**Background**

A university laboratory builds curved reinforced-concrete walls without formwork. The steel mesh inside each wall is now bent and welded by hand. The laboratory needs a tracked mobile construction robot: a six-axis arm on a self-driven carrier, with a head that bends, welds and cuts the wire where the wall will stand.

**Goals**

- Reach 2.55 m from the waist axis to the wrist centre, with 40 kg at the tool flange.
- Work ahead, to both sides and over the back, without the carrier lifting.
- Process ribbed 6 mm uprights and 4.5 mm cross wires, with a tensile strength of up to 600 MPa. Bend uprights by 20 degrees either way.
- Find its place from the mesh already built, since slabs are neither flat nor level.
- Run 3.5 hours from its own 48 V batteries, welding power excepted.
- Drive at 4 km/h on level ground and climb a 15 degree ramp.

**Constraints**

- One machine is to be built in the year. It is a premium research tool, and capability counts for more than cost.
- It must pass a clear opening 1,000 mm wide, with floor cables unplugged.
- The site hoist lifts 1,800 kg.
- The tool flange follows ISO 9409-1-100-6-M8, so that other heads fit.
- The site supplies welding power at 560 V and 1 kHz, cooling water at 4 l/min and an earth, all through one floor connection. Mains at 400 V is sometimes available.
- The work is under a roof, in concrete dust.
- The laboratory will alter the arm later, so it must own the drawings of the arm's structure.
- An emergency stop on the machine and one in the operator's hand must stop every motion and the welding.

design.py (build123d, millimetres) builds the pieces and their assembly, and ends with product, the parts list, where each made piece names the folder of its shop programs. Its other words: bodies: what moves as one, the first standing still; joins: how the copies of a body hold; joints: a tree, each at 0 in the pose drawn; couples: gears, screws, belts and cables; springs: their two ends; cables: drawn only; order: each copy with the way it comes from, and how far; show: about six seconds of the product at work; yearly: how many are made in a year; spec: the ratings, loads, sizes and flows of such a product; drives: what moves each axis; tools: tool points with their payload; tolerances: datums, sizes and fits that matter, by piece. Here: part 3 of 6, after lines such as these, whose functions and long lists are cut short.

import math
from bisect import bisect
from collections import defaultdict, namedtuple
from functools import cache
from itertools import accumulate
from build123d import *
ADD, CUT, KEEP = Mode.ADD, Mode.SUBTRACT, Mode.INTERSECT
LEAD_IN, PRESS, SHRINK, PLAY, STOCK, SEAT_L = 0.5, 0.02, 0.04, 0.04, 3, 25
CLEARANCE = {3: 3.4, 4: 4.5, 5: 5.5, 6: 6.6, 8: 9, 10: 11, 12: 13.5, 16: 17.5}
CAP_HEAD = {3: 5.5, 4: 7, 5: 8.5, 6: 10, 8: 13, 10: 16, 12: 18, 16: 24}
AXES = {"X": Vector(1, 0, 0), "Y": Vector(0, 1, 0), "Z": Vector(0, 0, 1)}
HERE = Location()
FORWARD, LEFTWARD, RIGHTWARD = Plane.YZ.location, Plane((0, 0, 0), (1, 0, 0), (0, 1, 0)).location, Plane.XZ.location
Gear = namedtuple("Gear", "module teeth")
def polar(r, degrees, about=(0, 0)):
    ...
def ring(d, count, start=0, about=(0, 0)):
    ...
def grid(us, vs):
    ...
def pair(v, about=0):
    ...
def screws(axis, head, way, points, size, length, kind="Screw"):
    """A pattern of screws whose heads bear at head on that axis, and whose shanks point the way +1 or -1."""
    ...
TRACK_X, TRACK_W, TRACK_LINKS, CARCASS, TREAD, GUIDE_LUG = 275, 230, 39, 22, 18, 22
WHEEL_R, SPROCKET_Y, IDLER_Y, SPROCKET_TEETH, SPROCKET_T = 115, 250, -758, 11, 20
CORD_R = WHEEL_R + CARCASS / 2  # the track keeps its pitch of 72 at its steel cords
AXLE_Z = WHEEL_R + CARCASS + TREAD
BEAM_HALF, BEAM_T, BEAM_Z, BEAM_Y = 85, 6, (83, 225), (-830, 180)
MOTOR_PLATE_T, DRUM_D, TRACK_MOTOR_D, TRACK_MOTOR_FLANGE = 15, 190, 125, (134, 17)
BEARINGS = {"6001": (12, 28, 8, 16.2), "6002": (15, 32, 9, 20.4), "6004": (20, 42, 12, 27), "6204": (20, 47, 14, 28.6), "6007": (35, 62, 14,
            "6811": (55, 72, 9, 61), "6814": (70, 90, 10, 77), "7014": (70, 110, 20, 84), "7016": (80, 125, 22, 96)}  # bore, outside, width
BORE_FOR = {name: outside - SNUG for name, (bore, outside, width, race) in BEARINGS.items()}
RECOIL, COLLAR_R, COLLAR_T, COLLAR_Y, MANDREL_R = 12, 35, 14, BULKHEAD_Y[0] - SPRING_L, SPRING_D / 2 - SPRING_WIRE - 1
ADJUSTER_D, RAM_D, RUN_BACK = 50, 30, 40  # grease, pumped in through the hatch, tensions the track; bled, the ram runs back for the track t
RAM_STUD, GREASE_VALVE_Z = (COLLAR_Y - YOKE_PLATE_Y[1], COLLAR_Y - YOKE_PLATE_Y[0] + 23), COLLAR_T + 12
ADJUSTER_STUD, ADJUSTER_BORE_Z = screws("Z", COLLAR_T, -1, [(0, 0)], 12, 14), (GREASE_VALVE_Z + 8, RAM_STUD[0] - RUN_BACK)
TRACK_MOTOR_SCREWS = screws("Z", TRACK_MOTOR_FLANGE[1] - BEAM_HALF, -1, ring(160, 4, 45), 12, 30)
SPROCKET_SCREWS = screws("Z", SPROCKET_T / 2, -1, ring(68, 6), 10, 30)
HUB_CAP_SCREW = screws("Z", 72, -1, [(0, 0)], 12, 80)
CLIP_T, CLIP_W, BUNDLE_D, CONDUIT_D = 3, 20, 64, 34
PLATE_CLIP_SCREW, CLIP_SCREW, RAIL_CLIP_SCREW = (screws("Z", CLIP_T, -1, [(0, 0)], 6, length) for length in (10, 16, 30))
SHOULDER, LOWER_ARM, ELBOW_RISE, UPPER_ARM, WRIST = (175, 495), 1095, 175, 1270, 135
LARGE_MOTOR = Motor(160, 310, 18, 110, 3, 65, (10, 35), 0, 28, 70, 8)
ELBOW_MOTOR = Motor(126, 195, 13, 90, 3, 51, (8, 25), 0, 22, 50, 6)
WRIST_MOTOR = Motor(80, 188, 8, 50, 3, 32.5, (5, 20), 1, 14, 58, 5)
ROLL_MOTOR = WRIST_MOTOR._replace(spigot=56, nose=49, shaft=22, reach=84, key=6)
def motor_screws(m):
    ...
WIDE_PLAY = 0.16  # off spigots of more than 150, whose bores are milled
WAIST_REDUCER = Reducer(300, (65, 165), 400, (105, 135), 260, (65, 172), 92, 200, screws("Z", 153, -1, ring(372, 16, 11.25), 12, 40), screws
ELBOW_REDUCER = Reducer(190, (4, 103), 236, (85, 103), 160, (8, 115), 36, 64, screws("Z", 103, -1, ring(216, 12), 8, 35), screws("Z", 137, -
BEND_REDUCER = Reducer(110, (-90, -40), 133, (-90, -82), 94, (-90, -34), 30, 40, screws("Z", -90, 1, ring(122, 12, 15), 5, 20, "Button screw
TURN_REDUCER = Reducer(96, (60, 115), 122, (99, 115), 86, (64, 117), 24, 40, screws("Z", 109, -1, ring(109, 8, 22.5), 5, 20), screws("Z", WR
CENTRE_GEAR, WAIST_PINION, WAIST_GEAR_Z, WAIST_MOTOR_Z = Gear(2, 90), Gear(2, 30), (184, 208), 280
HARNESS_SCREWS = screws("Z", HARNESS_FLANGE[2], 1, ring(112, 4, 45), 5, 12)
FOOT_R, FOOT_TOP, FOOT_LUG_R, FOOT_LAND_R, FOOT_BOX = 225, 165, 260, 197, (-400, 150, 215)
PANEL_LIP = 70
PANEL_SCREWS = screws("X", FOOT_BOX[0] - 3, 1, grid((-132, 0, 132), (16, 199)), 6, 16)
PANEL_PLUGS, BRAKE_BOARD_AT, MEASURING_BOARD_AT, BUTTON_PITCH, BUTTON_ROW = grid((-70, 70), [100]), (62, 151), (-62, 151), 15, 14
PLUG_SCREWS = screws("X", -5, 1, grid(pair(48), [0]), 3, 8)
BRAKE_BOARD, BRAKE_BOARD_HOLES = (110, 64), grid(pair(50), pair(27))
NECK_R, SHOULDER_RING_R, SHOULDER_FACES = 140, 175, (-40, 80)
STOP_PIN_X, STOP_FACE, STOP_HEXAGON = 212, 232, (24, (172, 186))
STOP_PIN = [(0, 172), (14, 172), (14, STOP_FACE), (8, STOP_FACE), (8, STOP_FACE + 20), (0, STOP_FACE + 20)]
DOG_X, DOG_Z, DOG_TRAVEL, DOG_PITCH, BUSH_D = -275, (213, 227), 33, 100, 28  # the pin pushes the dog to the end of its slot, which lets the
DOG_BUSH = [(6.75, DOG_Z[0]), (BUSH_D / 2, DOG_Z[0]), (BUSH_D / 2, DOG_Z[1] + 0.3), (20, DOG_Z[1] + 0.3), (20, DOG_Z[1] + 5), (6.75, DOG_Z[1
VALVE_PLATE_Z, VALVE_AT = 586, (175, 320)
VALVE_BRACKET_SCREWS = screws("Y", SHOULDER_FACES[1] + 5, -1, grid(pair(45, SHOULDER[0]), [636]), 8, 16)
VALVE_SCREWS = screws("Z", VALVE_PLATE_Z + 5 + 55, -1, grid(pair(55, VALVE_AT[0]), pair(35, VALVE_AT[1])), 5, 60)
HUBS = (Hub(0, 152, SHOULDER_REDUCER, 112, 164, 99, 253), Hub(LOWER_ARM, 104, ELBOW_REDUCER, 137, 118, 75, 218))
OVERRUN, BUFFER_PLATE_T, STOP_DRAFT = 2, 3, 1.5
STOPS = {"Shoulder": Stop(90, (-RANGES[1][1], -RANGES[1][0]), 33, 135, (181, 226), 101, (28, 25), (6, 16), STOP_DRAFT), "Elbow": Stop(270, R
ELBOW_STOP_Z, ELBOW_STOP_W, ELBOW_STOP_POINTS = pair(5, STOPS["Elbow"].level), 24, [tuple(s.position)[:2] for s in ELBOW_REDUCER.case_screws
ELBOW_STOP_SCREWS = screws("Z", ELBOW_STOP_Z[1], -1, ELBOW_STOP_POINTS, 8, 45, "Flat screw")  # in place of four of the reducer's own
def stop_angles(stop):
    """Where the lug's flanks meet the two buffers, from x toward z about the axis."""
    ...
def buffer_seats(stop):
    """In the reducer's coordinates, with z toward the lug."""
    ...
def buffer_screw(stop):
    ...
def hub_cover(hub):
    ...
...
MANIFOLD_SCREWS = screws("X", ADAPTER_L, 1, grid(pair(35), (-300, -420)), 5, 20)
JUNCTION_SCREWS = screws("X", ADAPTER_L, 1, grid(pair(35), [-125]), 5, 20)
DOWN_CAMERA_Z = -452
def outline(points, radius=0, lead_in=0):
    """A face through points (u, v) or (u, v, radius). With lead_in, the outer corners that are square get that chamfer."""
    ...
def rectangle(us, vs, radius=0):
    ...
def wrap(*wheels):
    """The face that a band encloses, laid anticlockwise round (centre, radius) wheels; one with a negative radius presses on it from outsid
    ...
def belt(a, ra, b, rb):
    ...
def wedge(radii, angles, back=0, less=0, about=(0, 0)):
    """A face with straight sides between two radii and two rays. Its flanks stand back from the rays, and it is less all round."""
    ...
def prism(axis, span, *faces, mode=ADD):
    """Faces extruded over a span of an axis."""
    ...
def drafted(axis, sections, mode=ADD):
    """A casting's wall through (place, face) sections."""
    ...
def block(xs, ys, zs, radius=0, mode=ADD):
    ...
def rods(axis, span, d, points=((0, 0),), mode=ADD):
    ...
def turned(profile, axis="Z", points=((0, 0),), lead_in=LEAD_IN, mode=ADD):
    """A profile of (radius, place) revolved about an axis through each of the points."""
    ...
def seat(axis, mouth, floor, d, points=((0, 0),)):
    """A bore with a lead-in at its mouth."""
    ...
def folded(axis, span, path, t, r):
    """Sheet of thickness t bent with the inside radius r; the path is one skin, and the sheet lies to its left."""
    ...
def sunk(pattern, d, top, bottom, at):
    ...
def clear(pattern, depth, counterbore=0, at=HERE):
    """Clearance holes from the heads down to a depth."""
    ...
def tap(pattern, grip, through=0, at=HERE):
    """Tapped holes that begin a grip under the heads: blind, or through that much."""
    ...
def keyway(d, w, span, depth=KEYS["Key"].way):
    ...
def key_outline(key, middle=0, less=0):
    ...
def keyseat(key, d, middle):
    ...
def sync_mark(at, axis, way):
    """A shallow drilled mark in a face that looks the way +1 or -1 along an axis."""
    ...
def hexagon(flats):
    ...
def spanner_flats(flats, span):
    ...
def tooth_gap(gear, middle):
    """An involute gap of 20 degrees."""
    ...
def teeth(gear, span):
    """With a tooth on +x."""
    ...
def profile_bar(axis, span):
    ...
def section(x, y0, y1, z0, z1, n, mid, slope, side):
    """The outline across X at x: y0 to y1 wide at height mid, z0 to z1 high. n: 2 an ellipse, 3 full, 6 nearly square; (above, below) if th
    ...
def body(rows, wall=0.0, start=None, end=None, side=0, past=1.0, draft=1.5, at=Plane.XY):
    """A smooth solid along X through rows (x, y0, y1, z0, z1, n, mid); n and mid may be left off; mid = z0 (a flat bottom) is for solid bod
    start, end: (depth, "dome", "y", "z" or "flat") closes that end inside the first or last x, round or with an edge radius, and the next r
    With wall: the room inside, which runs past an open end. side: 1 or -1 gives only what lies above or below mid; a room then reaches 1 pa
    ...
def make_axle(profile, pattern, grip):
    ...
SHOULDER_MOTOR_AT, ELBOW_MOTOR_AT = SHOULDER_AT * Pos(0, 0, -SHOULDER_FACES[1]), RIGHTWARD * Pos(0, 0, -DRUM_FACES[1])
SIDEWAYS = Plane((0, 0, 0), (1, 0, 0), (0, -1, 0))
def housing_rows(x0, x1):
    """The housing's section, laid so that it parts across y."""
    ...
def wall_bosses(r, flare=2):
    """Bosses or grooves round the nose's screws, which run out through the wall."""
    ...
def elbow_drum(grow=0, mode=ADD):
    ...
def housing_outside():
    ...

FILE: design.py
@cache
def housing_room():
    with BuildPart() as part:
        add(body(housing_rows(HOUSING_X[0] - 25, HOUSING_X[1] + 28), HOUSING_WALL, at=SIDEWAYS))
        elbow_drum(-0.5, CUT)
        prism("X", (HOUSING_X[0] - 30, HOUSING_X[0] + 25), *wall_bosses(10)[:4], mode=CUT)
        prism("X", (HOUSING_X[1] - 32, HOUSING_X[1] + 30), *wall_bosses(10), mode=CUT)
        rods("Y", (-100, BRACKET_FACES[0] + 20), 26, BRACKET_POINTS[0], CUT)
        rods("Y", (BRACKET_FACES[1] - 20, 150), 26, BRACKET_POINTS[1], CUT)
        turned([(0, -115), (92, -115), (92, DRUM_FACES[0] + SEAT_L), (99, DRUM_FACES[0] + SEAT_L + 7), (99, 2, 8), (42, 2), (42, 55), (0, 55)], "Y", lead_in=0)
    return part.part


def make_arm_housing():
    right, left = DRUM_FACES
    with BuildPart() as part:
        add(housing_outside())
        add(housing_room(), mode=CUT)
        prism("X", (HOUSING_X[1], 140), rectangle(pair(200), (60, 340)), mode=CUT)
        rods("Y", (right - 10, right), 2 * DRUM_R + 2, mode=CUT)
        block(pair(140), (left, left + 10), (-140, HOUSING_Z[0] - 1), mode=CUT)
        rods("Y", (-100, BRACKET_FACES[0]), 40, BRACKET_POINTS[0], CUT)
        rods("Y", (BRACKET_FACES[1], 150), 40, BRACKET_POINTS[1], CUT)
        seat("Y", right, right + SEAT_L + 7, ELBOW_REDUCER.body_d)
        seat("Y", left, 0, ELBOW_MOTOR.spigot)
        tap(ELBOW_REDUCER.case_screws, 18, at=RIGHTWARD)
        tap(motor_screws(ELBOW_MOTOR), ELBOW_MOTOR.flange, 20, ELBOW_MOTOR_AT)
        tap(NOSE_SCREWS, 40)
        rods("X", (SLEEVE_X[0], HOUSING_X[1]), SLEEVE_D, SLEEVE_POINTS, CUT)
        sync_mark((DRUM_R - 1.5, right + 10, 0), "X", 1)
        tap(REAR_COVER_SCREWS, 6)
        tap(MOTOR_COVER_SCREWS, 4)
        for pattern in BRACKET_SCREWS:
            tap(pattern, BRACKET_T, 20)
        rods("Z", (60, 95), 24, [ELBOW_LEAD_WAY], CUT)
    return part.part


@cache
def nose_outside():
    with BuildPart() as part:
        add(body(NOSE_ROWS, draft=0))
        for floor, end in zip(wall_bosses(9, 8), wall_bosses(13, 8)):
            drafted("X", [(NOSE_SCREW_X, floor), (NOSE_X + 10, end)], CUT)
    return part.part


@cache
def nose_room():
    with BuildPart() as front:
        add(body(NOSE_ROWS[1:5], 12, draft=0))
        block((248, 318), pair(200), (0, 400), mode=KEEP)
        prism("X", (240, 330), *wall_bosses(21, 8), mode=CUT)
    with BuildPart() as part:
        add(body([(110, *HOUSING_SECTION), *NOSE_ROWS[:3]], 11, draft=0))
        block((GEAR_ROOM_X - STOCK, 300), pair(200), (0, 400), mode=CUT)
        prism("X", (100, 230), *wall_bosses(19), mode=CUT)
        add(front.part)
        turned([(0, 200), (50, 200), (50, 248), (66, 248), (66, 322, 6), (57, 322), (57, 410), (0, 410)], "X", [(0, ELBOW_RISE)], 0)
    return part.part


def make_gear_nose():
    centre, rear = [(0, ELBOW_RISE)], MOTOR_PLATE_X[1]
    with BuildPart() as part:
        add(nose_outside())
        add(nose_room(), mode=CUT)
        block((130, rear), pair(200), (0, 400), mode=CUT)
        block((NOSE_X, 390), pair(200), (0, 400), mode=CUT)
        rods("X", (200, GEAR_ROOM_X), 136, centre, CUT)
        rods("X", (200, GEAR_ROOM_X), 52, [WRIST_MOTORS[4]], CUT)
        seat("X", GEAR_ROOM_X, TUBE_BEARING_XS[0] + BEARINGS["7014"][2], BORE_FOR["7014"], centre)
        seat("X", NOSE_X, TUBE_BEARING_XS[1], BORE_FOR["7016"], centre)
        rods("X", (rear, SLEEVE_X[1]), SLEEVE_D, SLEEVE_POINTS, CUT)
        sync_mark((NOSE_X - 8, 0, ELBOW_RISE + 78), "Z", 1)
        clear(NOSE_SCREWS, 24)
    return part.part


def fork_cheek(less):
    return belt((0, 0), FORK_R - less, (CROSS_X, 0), FORK_TAIL_R - less)


@cache
def fork_outside():
    with BuildPart() as part:
        drafted("Y", [(-FORK_HALF - STOCK, fork_cheek(0)), (0, fork_cheek(-3)), (FORK_HALF + STOCK, fork_cheek(0))])
        add(body([(*row, 0) for row in FORK_NECK_ROWS], at=SIDEWAYS))
    return part.part


@cache
def fork_room():
    with BuildPart() as part:
        prism("Y", pair(FORK_GAP), outline([(-80, 0, 30), (-170, 128), (128, 128), (128, -128), (-170, -128)]))
        for way in (1, -1):
            prism("Y", sorted((way * (CHEEK_FLOOR + 2), way * (FORK_HALF + 25))), fork_cheek(RIM + 3))
        rods("Y", pair(90), 82, [(0, 0), (CROSS_X, 0)])
        rods("Y", (0, 90), BEND_REDUCER.body_d - 2 * STOCK)
        turned([(0, -280), (42, -280), (42, -232), (56, -222), (56, -202), (42, -194), (42, CROSS_X - 12), (0, CROSS_X - 12)], "X", lead_in=0)
    return part.part


def make_wrist_fork():
    rear = FORK_X - UPPER_ARM
    with BuildPart() as part:
        add(fork_outside())
        add(fork_room(), mode=CUT)
        block((-270, rear), pair(120), pair(120), mode=CUT)
        seat("X", rear, rear + 8, 90)
        for way, side in ((1, LEFTWARD), (-1, RIGHTWARD)):
            block(pair(300), sorted((way * FORK_HALF, way * 120)), pair(120), mode=CUT)
            prism("Y", sorted((way * CHEEK_FLOOR, way * 120)), fork_cheek(RIM + 1), mode=CUT)
            rods("Y", sorted((way * 76, way * 90)), 118, [(CROSS_X, 0)], CUT)
            seat("Y", way * 76, way * (CARTRIDGE_Y[0] - 1), 88, [(CROSS_X, 0)])
            tap(CARRIER_SCREWS, 6, at=Pos(CROSS_X, 0, 0) * side)
            tap(WRIST_COVER_SCREWS, 4, at=side)
            tap(TENSION_BUSH_SCREW, TENSION_BUSH[-1][1] - CHEEK_FLOOR, CHEEK_FLOOR - FORK_GAP, side * Pos(*TENSION_AT))
        seat("Y", CHEEK_FLOOR, FORK_GAP, BEND_REDUCER.body_d)
        tap(BEND_REDUCER.case_screws, 8, CHEEK_FLOOR - FORK_GAP, RIGHTWARD)
        seat("Y", -CHEEK_FLOOR, -TRUNNION_SEAT[0], TRUNNION_SEAT[1])
        sync_mark((0, -FORK_GAP - 8, FORK_R + 1), "Z", 1)
        tap(FORK_SCREWS, 14, at=Pos(-UPPER_ARM, 0, 0) * FORWARD)
    return part.part


# ---------------------------------------------------------------- the arm's covers
def make_hub_cover(hub):
    with BuildPart() as part:
        turned(hub_cover(hub))
        clear(hub_cover_screws(hub), 5)
    return part.part


def make_shoulder_cover():
    return make_hub_cover(HUBS[0])


def make_elbow_cover():
    return make_hub_cover(HUBS[1])


def make_rear_cover():
    ends = dict(start=(30, "flat"), draft=0)
    with BuildPart() as towers:
        prism("X", (-230, HOUSING_X[0]), *wall_bosses(9)[:4])
        add(body(REAR_COVER_ROWS, 1.5, **ends), mode=KEEP)
    with BuildPart() as part:
        add(body(REAR_COVER_ROWS, **ends))
        add(body(REAR_COVER_ROWS, 3.5, **ends), mode=CUT)
        add(towers.part)
        elbow_drum(1, CUT)
        clear(REAR_COVER_SCREWS, 6, 170)
        rods("Z", (60, 110), 44, [HARNESS_WAY], CUT)
        prism("X", (-210, -190), *[rectangle(pair(40, RAIL_MID), pair(2.5, z), 2) for z in range(150, 241, 15)], mode=CUT)  # vents
    return part.part


def make_motor_cover():
    at, ends = Plane((0, 0, 0), (0, 1, 0), (0, 0, 1)), dict(end=(26, "flat"), draft=0)
    face = DRUM_FACES[1]
    with BuildPart() as part:
        rods("Y", (face, face + 4), 2 * DRUM_R - 4)
        block(pair(140), (face, face + 4), (HOUSING_Z[0] - 1.5, 140), mode=CUT)
        add(body(MOTOR_COVER_ROWS, at=at, **ends))
        prism("X", pair(4), outline([(face + 2, -108), (215, -88, 20), (241, -50, 20), (241, 45, 10), (225, 60), (face + 2, 60)]))
        add(body(MOTOR_COVER_ROWS, 3, past=3, at=at, **ends), mode=CUT)
        clear(MOTOR_COVER_SCREWS, 4)
        rods("Z", (45, 80), 24, [ELBOW_LEAD_WAY], CUT)
        prism("Z", (-110, 80), *[rectangle(pair(18, x), pair(2.5, y), 2) for x, y in grid(pair(30), range(146, 207, 12))], mode=CUT)  # vents
    return part.part


def make_wrist_cover():
    with BuildPart() as part:
        prism("Z", (FORK_HALF, FORK_HALF + COVER_T), fork_cheek(0))
        fillet(part.edges().group_by(Axis.Z)[-1], 8)
        prism("Z", (FORK_HALF, FORK_HALF + COVER_T - 4), fork_cheek(RIM + 5), mode=CUT)
        clear(WRIST_COVER_SCREWS, 4, COVER_T)
    return part.part


# ---------------------------------------------------------------- gears, shafts and the wrist
def make_gear(blank, gear, w, way=KEYS["Key"].way):
    tip = max(r for r, h in blank)
    with BuildPart() as part:
        turned(blank)
        teeth(gear, sorted(h for r, h in blank if r == tip))
        keyway(2 * blank[0][0], w, (blank[0][1], blank[-1][1]), way)
    return part.part


def make_centre_gear():
    return make_gear(CENTRE_GEAR_BLANK, CENTRE_GEAR, 14)


def make_waist_pinion():
    return make_gear(WAIST_PINION_BLANK, WAIST_PINION, LARGE_MOTOR.key)


def make_wrist_pinion():
    return make_gear(WRIST_PINION_BLANK, WRIST_PINION, ROLL_MOTOR.key)


def make_roll_wheel():
    """Shrunk on, over its key."""
    return make_gear(ROLL_WHEEL_BLANK, ROLL_WHEEL, KEYS["Roll key"].w, KEYS["Roll key"].way)


def make_turned(profile, lead_in=LEAD_IN):
    with BuildPart() as part:
        turned(profile, lead_in=lead_in)
    return part.part


def make_stop_pin():
    with BuildPart() as part:
        turned(STOP_PIN)
        spanner_flats(*STOP_HEXAGON)
    return part.part


def make_stop_dog():
    half, nose = DOG_PITCH / 2 + DOG_TRAVEL + 28, 5 - STOP_PIN_X
    with BuildPart() as part:
        prism("Z", DOG_Z, outline([(DOG_X - 28, -half, 12), (DOG_X + 33, -half, 12), (DOG_X + 33, -24, 4), (nose - 14, -12), (nose, -12, 1), (nose, 12, 1), (nose - 14, 12), (DOG_X + 33, 24, 4), (DOG_X + 33, half, 12), (DOG_X - 28, half, 12)]))
        prism("Z", DOG_Z, rectangle(pair(BUSH_D / 2 + 0.25, DOG_X), pair(DOG_PITCH / 2 + DOG_TRAVEL + BUSH_D / 2), BUSH_D / 2), mode=CUT)
    return part.part


def make_dog_bush():
    return make_turned(DOG_BUSH)

def make_elbow_stop():
    stop = STOPS["Elbow"]
    with BuildPart() as part:
        prism("Z", ELBOW_STOP_Z, wedge((ELBOW_REDUCER.flange_d / 2 - 4, stop.radii[1]), stop_angles(stop), stop.buffer[1]))
        for a, b in zip(ELBOW_STOP_POINTS, ELBOW_STOP_POINTS[1:]):
            prism("Z", ELBOW_STOP_Z, belt(a, ELBOW_STOP_W / 2, b, ELBOW_STOP_W / 2))
        clear(ELBOW_STOP_SCREWS, ELBOW_STOP_Z[1] - ELBOW_STOP_Z[0])
        for at in buffer_seats(stop):
            tap(buffer_screw(stop), BUFFER_PLATE_T, at=at)
    return part.part


def motor_seat(k):
    """Oblong toward the tube's axis."""
    r, (a, b) = WRIST_MOTOR_SIZES[k].spigot / 2, (polar(shift, WRIST_ANGLES[k], WRIST_MOTORS[k]) for shift in pair(MOTOR_SHIFT))
    return belt(a, r, b, r)


def make_motor_plate():
    rear, front = MOTOR_PLATE_X
    with BuildPart() as part:
        extrude(Face(section(rear, *HOUSING_SECTION, sum(HOUSING_Z) / 2, 0, 0)), front - rear, dir=AXES["X"])
        prism("X", MOTOR_PLATE_X, *map(motor_seat, WRIST_MOTORS), mode=CUT)
        seat("X", front, front - BEARINGS["6001"][2], BORE_FOR["6001"], [(0, ELBOW_RISE)])
        rods("X", (rear + 6, front), 22, [(0, ELBOW_RISE)], CUT)
        clear(NOSE_SCREWS, 40)
        rods("X", MOTOR_PLATE_X, SLEEVE_D, SLEEVE_POINTS, CUT)
        for y, z in WRIST_MOTORS.values():
            tap(motor_screws(WRIST_MOTOR), WRIST_MOTOR.flange + WRIST_MOTOR.washer, front - rear, Pos(rear, y, z) * FORWARD)
        sunk(MESH_SCREW, MESH_SCREW.size, 10, -MESH_SCREW.length - 2, HERE)
    return part.part


def roll_keyseat():
    """It runs out at the journal's end."""
    return rectangle(pair((KEYS["Roll key"].w - PRESS) / 2), (ROLL_WHEEL_X[0] - 10, ROLL_WHEEL_X[1] + 4), 4)


def make_tube_journal():
    with BuildPart() as part:
        turned(JOURNAL)  # M70 x 2 behind the rear bearing, for its lock nut
        prism("X", (ROLL_BORE / 2 - KEYS["Roll key"].depth, 40), roll_keyseat(), mode=CUT)
        sync_mark((0, 66, 387), "Y", 1)
    return part.part


def make_tube(d, bore, a, b):
    with BuildPart() as part:
        rods("Z", (a, b), d)
        if bore:
            rods("Z", (a, b), bore, mode=CUT)
    return part.part


def make_arm_tube():
    return make_tube(TUBE_D, TUBE_D - 2 * TUBE_WALL, *TUBE_X)


def make_tube_flange():
    with BuildPart() as part:
        turned(TUBE_FLANGE)
        clear(FORK_SCREWS, 14, 40)
    return part.part


# A shaft's keys: the piece, the seat's diameter, and the place
BEND_SHAFT_KEYS = [("Key", LARGE_PINION.bore, x) for x in (PULLEY_XS[5] + PULLEY_W / 2, APEX_X - bevel_key_at(LARGE_PINION))]
TURN_SHAFT_KEYS = [("Pulley key", NEEDLES[0], PULLEY_XS[6] + PULLEY_HUB / 2), ("Small key", SMALL_BEVEL.bore, APEX_X - bevel_key_at(SMALL_BEVEL))]


def cross_shaft_keys(mitre):
    return [(mitre.key, mitre.bore, bevel_key_at(mitre)), ("Pulley key", BEARINGS["6002"][0], PULLEY_KEY_Y)]


def make_shaft(profile, keys, end_screw=None):
    with BuildPart() as part:
        turned(profile)
        for name, d, middle in keys:
            keyseat(KEYS[name], d, middle)
        if end_screw:
            tap(end_screw, PULLEY_SCREW_GRIP)
    return part.part


def make_bend_shaft():
    return make_shaft(bend_shaft_profile(), BEND_SHAFT_KEYS)


def make_turn_shaft():
    return make_shaft(turn_shaft_profile(), TURN_SHAFT_KEYS)


def make_large_cross_shaft():
    return make_shaft(cross_shaft_profile(LARGE_WHEEL), cross_shaft_keys(LARGE_WHEEL), PULLEY_SCREW)


def make_small_cross_shaft():
    return make_shaft(cross_shaft_profile(SMALL_BEVEL), cross_shaft_keys(SMALL_BEVEL), PULLEY_SCREW)


def make_tension_bush():
    with BuildPart() as part:
        turned(TENSION_BUSH)
        spanner_flats(*TENSION_HEXAGON)
        clear(TENSION_BUSH_SCREW, TENSION_BUSH[-1][1] - CHEEK_FLOOR)
    return part.part


def make_trunnion():
    with BuildPart() as part:
        turned(TRUNNION)
        clear(TRUNNION_SCREWS, 34, 6)
    return part.part


def make_bevel_carrier():
    with BuildPart() as part:
        turned(CARRIER)
        clear(CARRIER_SCREWS, 6)
    return part.part


def tilt_side():
    return outline([(TILT_NOSE[0], -TILT_R), (TILT_NOSE[0], TILT_R), (-TILT_R, TILT_R, TILT_R), (-TILT_R, -TILT_R, TILT_R)])


def make_tilt_housing():
    (shoulder, front), face = TILT_NOSE, -BEND_REDUCER.output[1]
    with BuildPart() as part:
        prism("Y", pair(TILT_HALF), tilt_side())
        rods("X", (shoulder, front), TURN_REDUCER.flange_d)
        seat("X", front, TURN_REDUCER.body[0] - 1, TURN_REDUCER.body_d)
        rods("X", (8, front), BEVEL_ROOM_D, mode=CUT)
        rods("Y", (face, TILT_HALF), BEND_REDUCER.body_d + 3, mode=CUT)
        seat("Y", face, face - 4.5, BEND_REDUCER.pilot)
        seat("Y", -TILT_HALF, -CARTRIDGE_Y[0], TILT_SEAT_D)
        rods("Y", (-TILT_HALF, 0), BEVEL_ROOM_D, mode=CUT)
        tap(BEND_REDUCER.output_screws, 45, at=RIGHTWARD)
        tap(TRUNNION_SCREWS, 34, at=RIGHTWARD)
        tap(TURN_REDUCER.case_screws, 10, at=FORWARD)
        sync_mark((0, 8 - TILT_HALF, TILT_R), "Z", 1)
        sync_mark((front - 8, 0, TURN_REDUCER.flange_d / 2), "Z", 1)
    return part.part


def make_tool_flange():
    with BuildPart() as part:
        turned(TOOL_FLANGE)
        clear(TURN_REDUCER.output_screws, 10, 8)
        rods("Z", (FLANGE_BACK, WRIST), 8, [*FLANGE_HOLES, FLANGE_DOWEL], CUT)
        sync_mark((0, 62.5, WRIST - 9), "Y", 1)
    return part.part


def make_connector_panel():
    back, half, top = FOOT_BOX
    with BuildPart() as part:
        folded("Y", pair(half - 4), [(back + PANEL_LIP, top + 6), (back - 3, top + 6), (back - 3, 4)], 3, 3)
        prism("X", (back - 3, back), *[rectangle(pair(38, y), pair(16, z), 3) for y, z in PANEL_PLUGS], mode=CUT)
        rods("X", (back - 3, back), 8.5, [(BRAKE_BOARD_AT[0] + BUTTON_PITCH * (k - 2.5), BRAKE_BOARD_AT[1] + BUTTON_ROW) for k in range(6)], CUT)
        rods("X", (back - 3, back), 4.2, [(y + u, z + v) for y, z in (BRAKE_BOARD_AT, MEASURING_BOARD_AT) for u, v in BRAKE_BOARD_HOLES], CUT)
        clear(PANEL_SCREWS, 3)
        for y, z in PANEL_PLUGS:
            tap(PLUG_SCREWS, 5, 3, Pos(back - 3, y, z))
    return part.part


def make_board(size, holes):
    with BuildPart() as part:
        block(pair(size[0] / 2), pair(size[1] / 2), (0, 1.6))
        rods("Z", (0, 1.6), 3.2, holes, CUT)
    return part.part


def make_brake_board():
    return make_board(BRAKE_BOARD, BRAKE_BOARD_HOLES)


def make_tool_board():
    return make_board(TOOL_BOARD, TOOL_BOARD_HOLES)


def make_valve_bracket():
    y = SHOULDER_FACES[1]
    with BuildPart() as part:
        folded("X", pair(110, SHOULDER[0]), [(y, 660), (y, VALVE_PLATE_Z), (410, VALVE_PLATE_Z)], 5, 5)
        clear(VALVE_BRACKET_SCREWS, 5)
        tap(VALVE_SCREWS, 55, 5)
    return part.part


# ---------------------------------------------------------------- rails and elbow box
def make_right_bracket():
    span = (BRACKET_FACES[0] - BRACKET_T, BRACKET_FACES[0])
    with BuildPart() as part:
        prism("Y", span, outline([(-108, RAIL_TOP), (-80, 156), (8, 156), (104, RAIL_TOP)], 6))
        prism("Y", span, outline([(-68, RAIL_UNDER), (-52, 186), (-12, 186), (52, RAIL_UNDER)], 6), mode=CUT)
        clear(BRACKET_SCREWS[0], BRACKET_T)
        clear(BRACKET_RAIL_SCREWS[0], BRACKET_T)
    return part.part


def make_left_bracket():
    (rear, low), (front, high) = BRACKET_POINTS[1][0], BRACKET_POINTS[1][-1]
    span, under, nose = (BRACKET_FACES[1], BRACKET_FACES[1] + BRACKET_T), RAIL_UNDER, BRACKET_RAIL_XS[-1]
    with BuildPart() as part:
        prism("Y", span, outline([(rear - 38, RAIL_TOP), (rear - 14, low - 14), (front + 12, low - 14), (nose + 22, under), (nose + 22, RAIL_TOP)], 6))
        prism("Y", span, outline([(rear + 14, under), (rear + 14, low + 14), (front - 14, low + 14), (front - 14, under)], 6), outline([(front + 14, under), (front + 14, low + 32), (nose - 14, under)], 6), mode=CUT)
        clear(BRACKET_SCREWS[1], BRACKET_T)
        clear(BRACKET_RAIL_SCREWS[1], BRACKET_T)
    return part.part


def make_rail():
    with BuildPart() as part:
        profile_bar("X", RAIL_X)
        rods("Y", pair(9), 8, grid(BRACKET_RAIL_XS, [0]), CUT)
        rods("Y", pair(9), 6, grid(RAIL_CLAMP_XS, [0]), CUT)
        rods("Z", pair(9), 6, grid((BOX_BRACKET_X, *SHELF_SCREW_XS, *RAIL_CLIP_XS[BUNDLE_D], *RAIL_CLIP_XS[CONDUIT_D]), [0]), CUT)
    return part.part


def make_transformer_shelf():
    with BuildPart() as part:
        block(SHELF_X, BRACKET_FACES, (RAIL_UNDER - SHELF_T, RAIL_UNDER), 6)
        clear(SHELF_SCREWS, SHELF_T)
        clear(TRANSFORMER_SCREWS, SHELF_T)
    return part.part


def make_box_bracket():
    corner = (RAIL_X[0] - 2, RAIL_UNDER)
    with BuildPart() as part:
        folded("Y", BRACKET_FACES, [(BOX_BRACKET_X + 20, RAIL_UNDER), corner, polar(120, BOX_TILT - 90, corner)], BOX_BRACKET_T, 6)
        clear(BOX_BRACKET_SCREWS, BOX_BRACKET_T)
        tap(BOX_SCREWS, BOX_T, BOX_BRACKET_T, BOX_ON_RAILS)
    return part.part


def pan(w, l, floor, rim, t):
    """A tray of sheet with four folded sides; the gaps at its corners vent it."""
    gap, up = 2 * t + 0.5, 1 if rim > floor else -1
    for axis, half, other in (("Y", w / 2, l / 2), ("X", l / 2, w / 2)):
        folded(axis, pair(other - gap), [(-half, rim), (-half, floor), (half, floor), (half, rim)][::up], t, t)


def make_elbow_box():
    with BuildPart() as part:
        pan(BOX[0], BOX[1], 0, BOX[2] + BOX_T, BOX_T)
        for pattern in (BOX_SCREWS, BOX_POST_SCREWS):
            clear(pattern, BOX_T)
        for at in DRIVER_ATS:
            clear(DRIVER_SCREWS, BOX_T, at=Pos(*at))
        rods("Z", (0, BOX_T), 4.2, [(TOOL_BOARD_AT[0] + x, TOOL_BOARD_AT[1] + y) for x, y in TOOL_BOARD_HOLES], CUT)
        with Locations(BOX_GROMMETS):
            Cylinder(GROMMET_HOLE / 2, 6, mode=CUT)
    return part.part


def make_box_lid():
    with BuildPart() as part:
        pan(BOX[0] + 5, BOX[1] + 5, BOX[2] + 2 * BOX_T, BOX[2] - 14, BOX_T)
        clear(BOX_LID_SCREWS, BOX_T)
    return part.part


def make_box_post():
    with BuildPart() as part:
        turned(BOX_POST)
        tap(screws("Z", 0, 1, [(0, 0)], 5, 12), BOX_T)
        tap(screws("Z", BOX[2] + 2 * BOX_T, -1, [(0, 0)], 5, 12), BOX_T)
    return part.part


# ---------------------------------------------------------------- the mesh head
def on_left(x, z):
    """A place on the outside of the left plate, with z pointing inward."""
    return Pos(x, HEAD_OUT, z) * RIGHTWARD


def on_right(x, z):
    return Pos(x, -HEAD_OUT, z) * LEFTWARD


def bar_at(x, z):
    return Pos(x, 0, z) * RIGHTWARD


CAMERA_ARMS = [Pos(CAMERA_ARM_AT[0], way * HEAD_OUT, CAMERA_ARM_AT[1]) * side * Rot(0, 0, -way * CAMERA_ARM_TURN) for way, side in ((1, LEFTWARD), (-1, RIGHTWARD))]
CAMERA_ON_ARM = Pos(CAMERA_KNEE[0], 0, CAMERA_KNEE[1]) * Rot(0, CAMERA_TOE, 0) * Pos(28, 0, 3)
DOWN_CAMERA_AT = Pos(ADAPTER_L + BACK_T, 0, DOWN_CAMERA_Z) * Rot(0, 90, 0)
DOWN_CAMERA_SCREWS = screws("Z", -BACK_T, 1, grid(pair(10), [0]), 3, 16)


def make_adapter():
    with BuildPart() as part:
        turned(ADAPTER)
        clear(ADAPTER_SCREWS, ADAPTER_L + BACK_T)
        rods("Z", (0, 12), 8, [FLANGE_DOWEL], CUT)
        rods("Z", (ADAPTER_L - 12, ADAPTER_L), 8, ADAPTER_DOWELS, CUT)
    return part.part


def make_back_plate():
    span = (ADAPTER_L, ADAPTER_L + BACK_T)
    with BuildPart() as part:
        prism("X", span, outline([(-HEAD_HALF, -470), (HEAD_HALF, -470), (HEAD_HALF, 62, 20), (-HEAD_HALF, 62, 20)]))
        prism("X", span, rectangle(pair(22), (-400, -320), 10), rectangle(pair(30), (-200, -165), 10), mode=CUT)
        rods("X", span, 40, mode=CUT)
        rods("X", span, 12.1, [(0, WIRE_Z)], CUT)
        rods("X", span, 8, ADAPTER_DOWELS, CUT)
        clear(ADAPTER_SCREWS, BACK_T, at=FORWARD)
        clear(MANIFOLD_SCREWS, BACK_T)
        clear(JUNCTION_SCREWS, BACK_T)
        clear(DOWN_CAMERA_SCREWS, BACK_T, at=DOWN_CAMERA_AT)
        tap(BACK_SCREWS, SIDE_T)
    return part.part


def make_side_plate(way):
    span, side = sorted((way * HEAD_HALF, way * HEAD_OUT)), on_left if way > 0 else on_right
    stepper = BEND_AT if way > 0 else FEED_AT
    with BuildPart() as part:
        prism("Y", span, outline(SIDE_OUTLINE))
        prism("Y", span, *[outline(w, 5) for w in SIDE_WINDOWS], mode=CUT)
        rods("Y", span, 38.4, [stepper], CUT)
        rods("Y", span, 16.5, [(WELD_X, WIRE_Z)], CUT)
        clear(STEPPER_SCREWS, SIDE_T, at=side(*stepper))
        clear(WELD_CYLINDER_SCREWS, SIDE_T, at=side(WELD_X, WIRE_Z))
        clear(BACK_SCREWS, SIDE_T)
        for at in [*SPACERS, PINCH_SCREW_AT, *grid(GUIDE_XS, [WIRE_Z])]:
            clear(BAR_SCREWS, SIDE_T, at=bar_at(*at))
        clear(CUTTER_MOUNT_SCREWS, SIDE_T, at=CUTTER)
        clear(ANVIL_SCREWS, SIDE_T, at=CUTTER)
        tap(CAMERA_ARM_SCREWS, 3, SIDE_T, CAMERA_ARMS[way < 0])
        tap(BLINDER_SCREWS, 2, SIDE_T)
        if way > 0:
            clear(FORMER_SCREWS, SIDE_T, at=side(*BEND_AT))
            clear(BEND_HOUSING_SCREWS, SIDE_T, at=side(*BEND_AT))
    return part.part


def make_left_plate():
    return make_side_plate(1)


def make_right_plate():
    return make_side_plate(-1)


def make_spacer():
    return make_axle(SPACER, BAR_SCREWS, SIDE_T)


def make_guide_bar():
    with BuildPart() as part:
        block(pair(10), pair(10), pair(HEAD_HALF))
        rods("X", pair(10), 12.1, mode=CUT)
        tap(BAR_SCREWS, SIDE_T)
    return part.part


def make_pinch_axle():
    with BuildPart() as part:
        turned(PINCH_AXLE)
        tap(BAR_SCREWS, SIDE_T, at=Pos(ECCENTRIC, 0, 0))
        rods("Y", pair(13), 6, [(0, -30)], CUT)  # for a tommy bar
    return part.part


def make_guide_tube(span):
    """Its rear end is a funnel."""
    return make_turned([(5, span[0]), (6, span[0]), (6, span[1]), (3, span[1]), (3, span[0] + 2)], 0)


def make_inlet_tube():
    return make_guide_tube(GUIDE_TUBES[0])


def make_outlet_tube():
    return make_guide_tube(GUIDE_TUBES[1])


def make_stepper_hub(profile):
    with BuildPart() as part:
        turned(profile)
        keyway(12, HUB_KEY[0], (profile[0][1], profile[-1][1]), HUB_KEY[1])
        rods("X", (-14, 0), SET_SCREW.size, [(0, 24)], CUT)
        if profile is BEND_HEAD:
            rods("Z", (PIN_Z, profile[-1][1]), BEND_PIN_BORE, BEND_PINS, CUT)
    return part.part


def make_feed_roll():
    """Its rim is knurled."""
    return make_stepper_hub(FEED_ROLL)


def make_bend_head():
    return make_stepper_hub(BEND_HEAD)


def make_bend_housing():
    with BuildPart() as part:
        turned(BEND_HOUSING)
        sunk(STEPPER_SCREWS, CAP_HEAD[STEPPER_SCREWS.size] + 1, STEPPER_SCREWS.size + 1, 0, HERE)  # for the heads of the stepper's screws
        tap(BEND_HOUSING_SCREWS, SIDE_T)
    return part.part


def make_former():
    with BuildPart() as part:
        block(FORMER_X, FORMER_Y, FORMER_Z)
        block(FORMER_FOOT_X, FORMER_Y, (SIDE_T, FORMER_Z[0]))
        rods("Z", FORMER_Z, BEND_PIN_BORE, FORMER_PINS, CUT)
        tap(FORMER_SCREWS, SIDE_T)
    return part.part


def make_cutter_mount():
    with BuildPart() as part:
        block(pair(35), pair(HEAD_HALF), CUTTER_MOUNT_Z)
        rods("Z", CUTTER_MOUNT_Z, 25, mode=CUT)
        clear(CUTTER_SCREWS, 20)
        tap(CUTTER_MOUNT_SCREWS, SIDE_T)
    return part.part


def make_anvil():
    """Its slot is open downward, so the welded stub drops out of it as the head rises."""
    width, roof = ANVIL_SLOT
    with BuildPart() as part:
        block(ANVIL_X, pair(HEAD_HALF), ANVIL_Z)
        with Locations(Rot(0, CUT_ANGLE, 0) * Pos(0, 0, roof)):
            Box(120, width, 80, align=(Align.CENTER, Align.CENTER, Align.MAX), mode=CUT)
            with Locations((-ANVIL_REACH, 0, 0)):
                Box(20, 2 * HEAD_OUT, 80, align=(Align.MAX, Align.CENTER, Align.CENTER), mode=CUT)
        tap(ANVIL_SCREWS, SIDE_T)
        tap(BLADE_GUIDE_SCREWS, BLADE_GUIDE_X[1] - BLADE_GUIDE_X[0])
    return part.part


def make_blade():
    with BuildPart() as part:
        prism("Y", pair(BLADE_W / 2), outline([(0, BLADE_FOOT), (BLADE_T, BLADE_FOOT), (BLADE_T, BLADE_EDGE - BLADE_T / math.tan(math.radians(BLADE_BEVEL))), (0, BLADE_EDGE)]))
        clear(BLADE_SCREWS, BLADE_T)
    return part.part


def make_blade_guide():
    """Holds the blade to the anvil while it cuts."""
    with BuildPart() as part:
        block(BLADE_GUIDE_X, pair(32), BLADE_GUIDE_Z)
        block((BLADE_GUIDE_X[0], BLADE_GROOVE[0]), pair(BLADE_GROOVE[1] / 2), BLADE_GUIDE_Z, mode=CUT)
        clear(BLADE_GUIDE_SCREWS, BLADE_GUIDE_X[1] - BLADE_GUIDE_X[0])
    return part.part


def make_insulator():
    with BuildPart() as part:
        turned(INSULATOR)
        tap(ROD_END, 0)
        tap(WELD_LUG_SCREWS, WELD_LUG_Z[1] - WELD_LUG_Z[0])
    return part.part


def make_electrode():
    with BuildPart() as part:
        turned(ELECTRODE)
        spanner_flats(*ELECTRODE_HEXAGON)
    return part.part


def make_weld_lug():
    """It holds the electrode, and leads its heat to the water tube."""
    with BuildPart() as part:
        block(pair(INSULATOR_R), (-14, WELD_LUG_L + 14), WELD_LUG_Z)
        rods("Z", WELD_LUG_Z, 8, mode=CUT)
        rods("Z", (LUG_RELIEF_Z, WELD_LUG_Z[1]), 9, mode=CUT)  # for the run-out of the electrode's thread
        rods("X", pair(INSULATOR_R), WATER_TUBE[0] + 0.1, [WATER_AT], CUT)
        clear(WELD_LUG_SCREWS, WELD_LUG_Z[1] - WELD_LUG_Z[0])
        tap(CABLE_LUG_SCREW, WELD_LUG_Z[0] - CABLE_LUG_Z[1], WELD_LUG_Z[1] - WELD_LUG_Z[0])
    return part.part


def make_water_tube():
    return make_tube(*WATER_TUBE)


def make_camera_arm():
    with BuildPart() as part:
        folded("Y", pair(16), [(-20, 0), (30, 0), CAMERA_KNEE, polar(50, -CAMERA_TOE, CAMERA_KNEE)], 3, 3)
        clear(CAMERA_ARM_SCREWS, 3)
        clear(CAMERA_SCREWS, 3, at=CAMERA_ON_ARM)
    return part.part


def make_blinder():
    with BuildPart() as part:
        prism("Y", (HEAD_OUT, HEAD_OUT + 2), outline([(350, 12), (350, -120), (490, -120), (490, -24), (455, -24), (455, 8)], 6))
        clear(BLINDER_SCREWS, 2)
    return part.part

# ---------------------------------------------------------------- bought: fasteners, bearings, buffers, clips
def make_screw(kind, size, length):
    head = {"Screw": CAP_HEAD[size], "Button screw": 1.75 * size if size > 5 else 1.9 * size, "Flat screw": 2.24 * size}.get(kind)
    with BuildPart() as part:
        shank = [(0, -length), (size / 2 - 0.5, -length), (size / 2, 0.5 - length)]
        if kind == "Screw":
            turned([*shank, (size / 2, 0), (head / 2, 0), (head / 2, 0.9 * size), (0.45 * head, size), (0, size)], lead_in=0)
        elif kind == "Button screw":
            turned([*shank, (size / 2, 0), (head / 2, 0), (head / 2, 0.15 * size), (0.4 * size, 0.55 * size), (0, 0.55 * size)], lead_in=0)
        elif kind == "Flat screw":
            turned([*shank, (size / 2, (size - head) / 2), (head / 2, 0), (0, 0)], lead_in=0)
        else:
            turned([*shank, (size / 2, 0), (0, 0)], lead_in=0)
        top = {"Screw": size, "Button screw": 0.55 * size}.get(kind, 0)
        if kind == "Bolt":
            prism("Z", (0, 0.625 * size), hexagon(CAP_HEAD[size]))
        else:
            prism("Z", (top - 0.4 * size, top), outline(ring((0.9 if kind == "Screw" else 0.62) * size, 6)), mode=CUT)
    return part.part


def make_nut(size, flats, height, collar=0):
    with BuildPart() as part:
        prism("Z", (0, height), hexagon(flats))
        if collar:
            rods("Z", (height, height + collar), flats - 1)
        rods("Z", (0, height + collar), size, mode=CUT)
    return part.part


def make_pin(d, length):
    with BuildPart() as part:
        rods("Z", (0, length), d)
    return part.part


def make_key(name):
    key = KEYS[name]
    with BuildPart() as part:
        prism("X", (0, key.h), rectangle(pair(key.w / 2), pair(key.length / 2)) if name == "Roll key" else key_outline(key))
    return part.part


def make_bearing(name, inner):
    bore, outside, width, race = BEARINGS[name]
    with BuildPart() as part:
        a, b = (bore / 2, race / 2) if inner else (race / 2 + 0.05, outside / 2)
        turned([(a, 0), (b, 0), (b, width), (a, width)], lead_in=0.3)
        if name in BEARING_KINDS:  # the row of balls or rollers, as a rib on the inner ring
            play = 0 if inner else 0.05
            rods("Z", pair(width / 5 + play, width / 2), race + 3 + 2 * play, mode=ADD if inner else CUT)
            rods("Z", (0, width), bore, mode=CUT)
    return part.part


def make_lock_nut():
    with BuildPart() as part:
        turned([(35, 0), (46, 0), (46, 9), (42, 12), (35, 12)])
        prism("Z", (0, 12), *[Rot(0, 0, 90 * k) * rectangle((42.5, 50), pair(4)) for k in range(4)], mode=CUT)
    return part.part


def make_buffer(stop):
    # Its pad and the steel plate that it is bonded to are drawn as one
    width, height = stop.buffer
    with BuildPart() as part:
        block(pair((stop.radii[1] - stop.radii[0]) / 2), pair(width / 2), (0, height), 2)
        clear(buffer_screw(stop), BUFFER_PLATE_T, height)
    return part.part


def clip_middle(bore):
    return bore / 2 + 14, bore / 2 + 4


def make_clip(bore):
    # Its band and rubber lining are drawn as one
    x, z = clip_middle(bore)
    with BuildPart() as part:
        rods("Y", pair(CLIP_W / 2), 2 * z, [(x, z)])
        block((-9, x), pair(CLIP_W / 2), (0, CLIP_T))
        rods("Y", pair(CLIP_W / 2), bore, [(x, z)], CUT)
        clear(CLIP_SCREW, CLIP_T)
    return part.part


# ---------------------------------------------------------------- bought: motors and gearing
def octagon(square, corner):
    a, b = square / 2, square / 2 - corner
    return outline([(a, -b), (a, b), (b, a), (-b, a), (-a, b), (-a, -b), (-b, -a), (b, -a)], 3)


def motor_inside(m):
    """The bore of the case, and where stator, brake and resolver lie in it."""
    return 0.86 * m.square, *[(-a * m.length, -b * m.length) for a, b in (((0.62, 0.3), (0.8, 0.66), (0.92, 0.84)) if m is ROLL_MOTOR else ((0.62, 0.12), (0.8, 0.66), (0.92, 0.84)))]


def motor_socket(m):
    """Where the lead plugs in: on a wrist motor's end, on the side of the others."""
    return (0, -m.length - 12) if m in WRIST_MOTOR_SIZES.values() else (m.square / 2 + 9, -0.68 * m.length)


def make_motor_case(m):
    bore, stator, brake, resolver = motor_inside(m)
    corner = 0.285 * m.square
    with BuildPart() as part:
        block(pair(m.square / 2), pair(m.square / 2), (-m.flange, 0), 0.07 * m.square)
        prism("Z", (-m.length, -m.flange), octagon(m.square, corner))
        for z in (stator[0] - 4, resolver[1] + 4):
            prism("Z", pair(0.75, z), rectangle(pair(m.square), pair(m.square)) - octagon(m.square - 2, corner), mode=CUT)
        rods("Z", (0, m.nose), m.spigot - PLAY)
        x, z = motor_socket(m)
        block(pair(10, x), pair(12), (z - (30 if x else 0), z + (0 if x else 12)), 3)
        rods("Z", (resolver[0] - 3, stator[1] + 3), bore, mode=CUT)
        rods("Z", (stator[1], m.nose), m.shaft + 6.1, mode=CUT)
        sunk(motor_screws(m), CLEARANCE[m.screw[0] + bool(m.washer)], 0, -m.flange - m.washer, HERE)
    return part.part


def make_motor_part(m, which):
    bore, *spans = motor_inside(m)
    return make_tube(bore, (0.5 * m.square + 1, m.shaft + 6.1, 0.3 * m.square + 1)[which], *spans[which])


def make_motor_rotor(m):
    bore, stator, brake, resolver = motor_inside(m)
    with BuildPart() as part:
        rods("Z", (resolver[0], m.nose - 1), m.shaft + 6)
        rods("Z", stator, 0.5 * m.square)
        rods("Z", resolver, 0.3 * m.square)
        rods("Z", (0, m.reach), m.shaft - PLAY)  # its gear or pulley slides on over the key, with retaining compound
        fitted_key(m.shaft, m.key, (max(m.nose + 4, 18), m.reach - 2), min(0.4 * m.key, 2.5))
    return part.part


def fitted_key(d, w, span, stands=KEYS["Key"].h - KEYS["Key"].depth):
    """The key that a bought shaft comes with."""
    block((0, d / 2 + stands), pair(w / 2), span)


def spigot_d(d):
    return d - (WIDE_PLAY if d > 150 else PLAY)


def main_bearing_d(r):
    return min(r.output_d + 12, (r.output_d + r.body_d) / 2)


def make_reducer_case(r):
    with BuildPart() as part:
        rods("Z", r.body, spigot_d(r.body_d))
        rods("Z", r.flange, r.flange_d)
        rods("Z", r.body, r.output_d + 0.2, mode=CUT)
        rods("Z", pair(20, sum(r.body) / 2), main_bearing_d(r) + 0.2, mode=CUT)
        if r is WAIST_REDUCER:
            tap(r.case_screws, 18)
        else:
            clear(r.case_screws, r.flange[1] - r.flange[0], 6 * (r is TURN_REDUCER))
    return part.part


def output_grip(r):
    """From the output screws' heads to the output's face: negative where they pass through it."""
    return r.output_screws.spots[0].position.Z - r.output[1]


def make_reducer_output(r):
    with BuildPart() as part:
        rods("Z", r.output, r.output_d)
        rods("Z", pair(19.9, sum(r.body) / 2), main_bearing_d(r))
        rods("Z", (r.output[1], r.output[1] + 4), spigot_d(r.pilot))
        rods("Z", (r.output[0], r.output[1] + (4 if r is WAIST_REDUCER else -12)), r.bore + 0.2, mode=CUT)
        if output_grip(r) < 0:
            clear(r.output_screws, -output_grip(r), 11 * (r is BEND_REDUCER))
        else:
            tap(r.output_screws, output_grip(r))
        if r is WAIST_REDUCER:
            tap(HARNESS_SCREWS, 4)
    return part.part


def make_reducer_input(r, m, motor_face):
    with BuildPart() as part:
        rods("Z", (motor_face + 18, r.output[1] - 14), r.bore)
        rods("Z", (motor_face, motor_face + m.reach + 2), m.shaft, mode=CUT)
        keyway(m.shaft, m.key, (motor_face, motor_face + m.reach))
    return part.part


def make_waist_input():
    r = WAIST_REDUCER
    with BuildPart() as part:
        rods("Z", (r.output[0] + 3, WAIST_GEAR_Z[0]), r.bore)
        rods("Z", WAIST_GEAR_Z, 90 + 2 * PRESS)
        fitted_key(90, 14, WAIST_GEAR_Z)
        rods("Z", (r.output[0], WAIST_GEAR_Z[1]), 70, mode=CUT)
    return part.part


def make_bend_input():
    """Its z points outward, to the pulley."""
    r, key, d = BEND_REDUCER, KEYS["Pulley key"], BEARINGS["6002"][0]
    with BuildPart() as part:
        rods("Z", (12.1 - r.output[1], CHEEK_PULLEY_Y), r.bore)
        rods("Z", (CHEEK_PULLEY_Y, CROSS_SHAFT_END), 2 * easy(d))
        fitted_key(d, key.w, pair(key.length / 2, PULLEY_KEY_Y), key.h - key.depth)
        tap(PULLEY_SCREW, PULLEY_SCREW_GRIP)
    return part.part


def make_turn_input():
    r, collar = TURN_REDUCER, SMALL_BEVEL.back + SHIM_T
    with BuildPart() as part:
        rods("Z", (r.output[0], r.output[1] - 12.1), r.bore)
        rods("Z", (collar, r.output[0]), 18)
        rods("Z", (SMALL_BEVEL.front, collar), 2 * easy(SMALL_BEVEL.bore))
        keyseat(KEYS[SMALL_BEVEL.key], SMALL_BEVEL.bore, bevel_key_at(SMALL_BEVEL))
    return part.part


def make_mitre(mitre):
    """A straight mitre gear behind its apex, which is the origin; a tooth and the keyway lie on +x."""
    (m, z), lean, key = mitre.gear, math.sqrt(0.5), KEYS[mitre.key]
    heel = m * z / 2
    toe = 1 - mitre.face * lean / heel
    on_back_cone = lambda h, size=1: (size * (heel + h * lean), size * (h * lean - heel))
    under, root = on_back_cone(-2 * m), on_back_cone(-1.6 * m, toe)
    gap = Plane((0, 0, -2 * heel), (1, 0, 1), (-1, 0, 1)) * tooth_gap(Gear(m, z / lean), 0).outer_wire()
    cutter = Solid.make_loft([gap.scale(size, about=(0, 0, 0)) for size in (1.05, toe - 0.05)], True)
    with BuildPart() as part:
        turned([(mitre.bore / 2, -mitre.back), (mitre.hub / 2, -mitre.back), (mitre.hub / 2, under[1]), under, on_back_cone(m), on_back_cone(m, toe), root, (mitre.bore / 2, root[1])], lead_in=0)
        add([Rot(0, 0, 360 * (k + 0.5) / z) * cutter for k in range(z)], mode=CUT)
        keyway(mitre.bore, key.w, (-mitre.back, 0), key.way)
    return part.part


def pulley_r(count):
    return count * BELT_PITCH / math.tau - BELT_CORD


def make_pulley(count, bore, w, way, hub=PULLEY_W):
    """The large ones have flanges; a motor's has none, and slides into its belt."""
    r, flange = pulley_r(count), 1.25 * (count == PULLEY_TEETH)
    with BuildPart() as part:
        turned([(bore / 2, 0), (r, 0), (r, PULLEY_W), (bore / 2, PULLEY_W)], lead_in=0 if flange else 1)
        rods("Z", (flange, PULLEY_W - flange), 3.2, ring(2 * r - 1, count), CUT)
        if flange:
            for span in ((0, flange), (PULLEY_W - flange, PULLEY_W)):
                turned([(r - 3, span[0]), (r + 3, span[0]), (r + 3, span[1]), (r - 3, span[1])], lead_in=0)
        if hub < PULLEY_W:
            rods("Z", (hub, PULLEY_W), 24, mode=CUT)
        keyway(bore, w, (0, PULLEY_W), way)
    return part.part


def make_belt(*wheels):
    # Its teeth are left off
    inside = [(at, r if r > 0 else r - BELT_BACK) for at, r in wheels]
    with BuildPart() as part:
        prism("Z", pair(BELT_W / 2, PULLEY_W / 2), wrap(*[(at, r + BELT_BACK) for at, r in inside]) - wrap(*inside))
    return part.part


def make_track_motor_case():
    (square, t), face, r = TRACK_MOTOR_FLANGE, -BEAM_HALF, TRACK_MOTOR_D / 2
    with BuildPart() as part:
        turned([(0, -245), (r - 1, -245, 8), (r - 1, face - MOTOR_PLATE_T), (r, face - MOTOR_PLATE_T + 2), (r, face), (55, face), (55, -34), (20.05, -34), (20.05, -180), (0, -180)])
        prism("Z", (face, face + t), rectangle(pair(square / 2), pair(square / 2), 10) - Face(Wire.make_circle(50)))
        clear(TRACK_MOTOR_SCREWS, t)
    return part.part


def make_track_motor_shaft():
    with BuildPart() as part:
        turned([(0, -179.9), (20, -179.9), (20, -33.9), (44, -33.9), (44, -SPROCKET_T / 2), (20, -SPROCKET_T / 2), (20, 9), (0, 9)])
        tap(SPROCKET_SCREWS, SPROCKET_T)
        tap(HUB_CAP_SCREW, 63)
    return part.part


def make_track_adjuster():
    """Its valve, with the grease nipple, faces the hatch."""
    (floor, mouth), tip, valve = ADJUSTER_BORE_Z, COLLAR_T - ADJUSTER_STUD.length, (0, GREASE_VALVE_Z)
    stud_r, r, bore_r = ADJUSTER_STUD.size / 2, ADJUSTER_D / 2, (RAM_D + PLAY) / 2
    with BuildPart() as part:
        turned([(0, tip), (stud_r, tip), (stud_r, COLLAR_T), (r, COLLAR_T), (r, mouth), (bore_r, mouth), (bore_r, floor), (0, floor)])
        turned([(0, 0), (6, 0), (6, 46), (2.5, 46), (2.5, 52), (3.25, 54), (2.5, 56), (0, 56)], "X", [valve], 0)
        prism("X", (36, 46), Pos(*valve) * hexagon(14))
    return part.part


def make_adjuster_ram():
    end, (shoulder, tip) = ADJUSTER_BORE_Z[0] + RUN_BACK, RAM_STUD
    return make_turned([(0, end), (RAM_D / 2, end), (RAM_D / 2, shoulder), (8, shoulder), (8, tip), (0, tip)])


def link_at(s):
    """A place on the track's inner face, s along its cords from under the sprocket; its y points outward."""
    arc, run = math.pi * CORD_R, SPROCKET_Y - IDLER_Y
    half, s = divmod(s % (2 * (arc + run)), arc + run)
    return Pos((SPROCKET_Y, IDLER_Y)[int(half)], AXLE_Z) * Rot(0, 0, 180 * (half + min(s / arc, 1) + 1)) * Pos(-max(s - arc, 0), WHEEL_R)


def make_track():
    pitch, half = 2 * (math.pi * CORD_R + SPROCKET_Y - IDLER_Y) / TRACK_LINKS, TRACK_W / 2
    loop = lambda r: belt((IDLER_Y, AXLE_Z), r, (SPROCKET_Y, AXLE_Z), r)
    links = lambda shape, shift: [link_at(pitch * (k + shift)) * shape for k in range(TRACK_LINKS)]
    tread = outline([(-22, CARCASS - 4), (22, CARCASS - 4), (14, CARCASS + TREAD), (-14, CARCASS + TREAD)])
    lug = outline([(-17, 4), (-7, -GUIDE_LUG), (7, -GUIDE_LUG), (17, 4)])
    with BuildPart() as part:
        prism("X", pair(half), loop(WHEEL_R + CARCASS) - loop(WHEEL_R))
        prism("X", (18, half), *links(tread, 0.25))
        prism("X", (-half, -18), *links(tread, 0.75))
        for span in ((17, 35), (-35, -17)):
            prism("X", span, *links(lug, 0.5))
        prism("X", pair(12), *links(rectangle(pair(21), (-3, CARCASS + 3)), 0), mode=CUT)
    return part.part


def make_stepper_case():
    with BuildPart() as part:
        block(pair(29), pair(29), (-42, 0), 4)
        prism("Z", (-104, -42), octagon(57, 7))
        rods("Z", (0, 2), 38.1)
        rods("Z", (-60, 2), 12.1, mode=CUT)
        tap(STEPPER_SCREWS, SIDE_T)
    return part.part


def make_stepper_shaft():
    with BuildPart() as part:
        rods("Z", (-59.9, 40), 11.97)
        block((0, 7.5), pair(HUB_KEY[0] / 2), (14, 38))
        block((-7, -5), pair(6), (14, 40), mode=CUT)
    return part.part


def make_weld_cylinder():
    with BuildPart() as part:
        block(pair(25), pair(25), (-52, 0), 6)
        rods("Z", (-40, WELD_STROKE - 25), 16.1, mode=CUT)
        rods("Z", (-25, 0), 12.1, mode=CUT)
        tap(WELD_CYLINDER_SCREWS, SIDE_T)
    return part.part


def make_weld_rod():
    with BuildPart() as part:
        turned([(0, -40), (8, -40), (8, -25), (6, -25), (6, ROD_STUD[0]), (4, ROD_STUD[0]), (4, ROD_STUD[1]), (0, ROD_STUD[1])], lead_in=0)
    return part.part


def make_cable_lug():
    palm = (CABLE_LUG_Z[1], WELD_LUG_Z[0])
    with BuildPart() as part:
        prism("Z", palm, belt((0, WELD_LUG_L), 16, (0, CABLE_LUG_L), 16))
        rods("Z", CABLE_LUG_Z, 30, [(0, CABLE_LUG_L)])
        clear(CABLE_LUG_SCREW, palm[1] - palm[0])
    return part.part


def make_cutter_cylinder():
    face = CUTTER_MOUNT_Z[0]
    with BuildPart() as part:
        turned([(0, face - 290), (22, face - 290), (31, face - 280), (31, face), (12.05, face), (12.05, face - 60), (20.05, face - 60), (20.05, face - 80 - CUT_STROKE), (0, face - 80 - CUT_STROKE)])
        tap(CUTTER_SCREWS, 20)
    return part.part


def make_cutter_rod():
    low = CUTTER_MOUNT_Z[0] - 80 - CUT_STROKE
    with BuildPart() as part:
        turned([(0, low), (20, low), (20, low + 20), (12, low + 20), (12, BLADE_FOOT + 30), (0, BLADE_FOOT + 30)])
        block((0, 14), pair(14), (BLADE_FOOT, 0), mode=CUT)
        tap(BLADE_SCREWS, BLADE_T, 12)
    return part.part
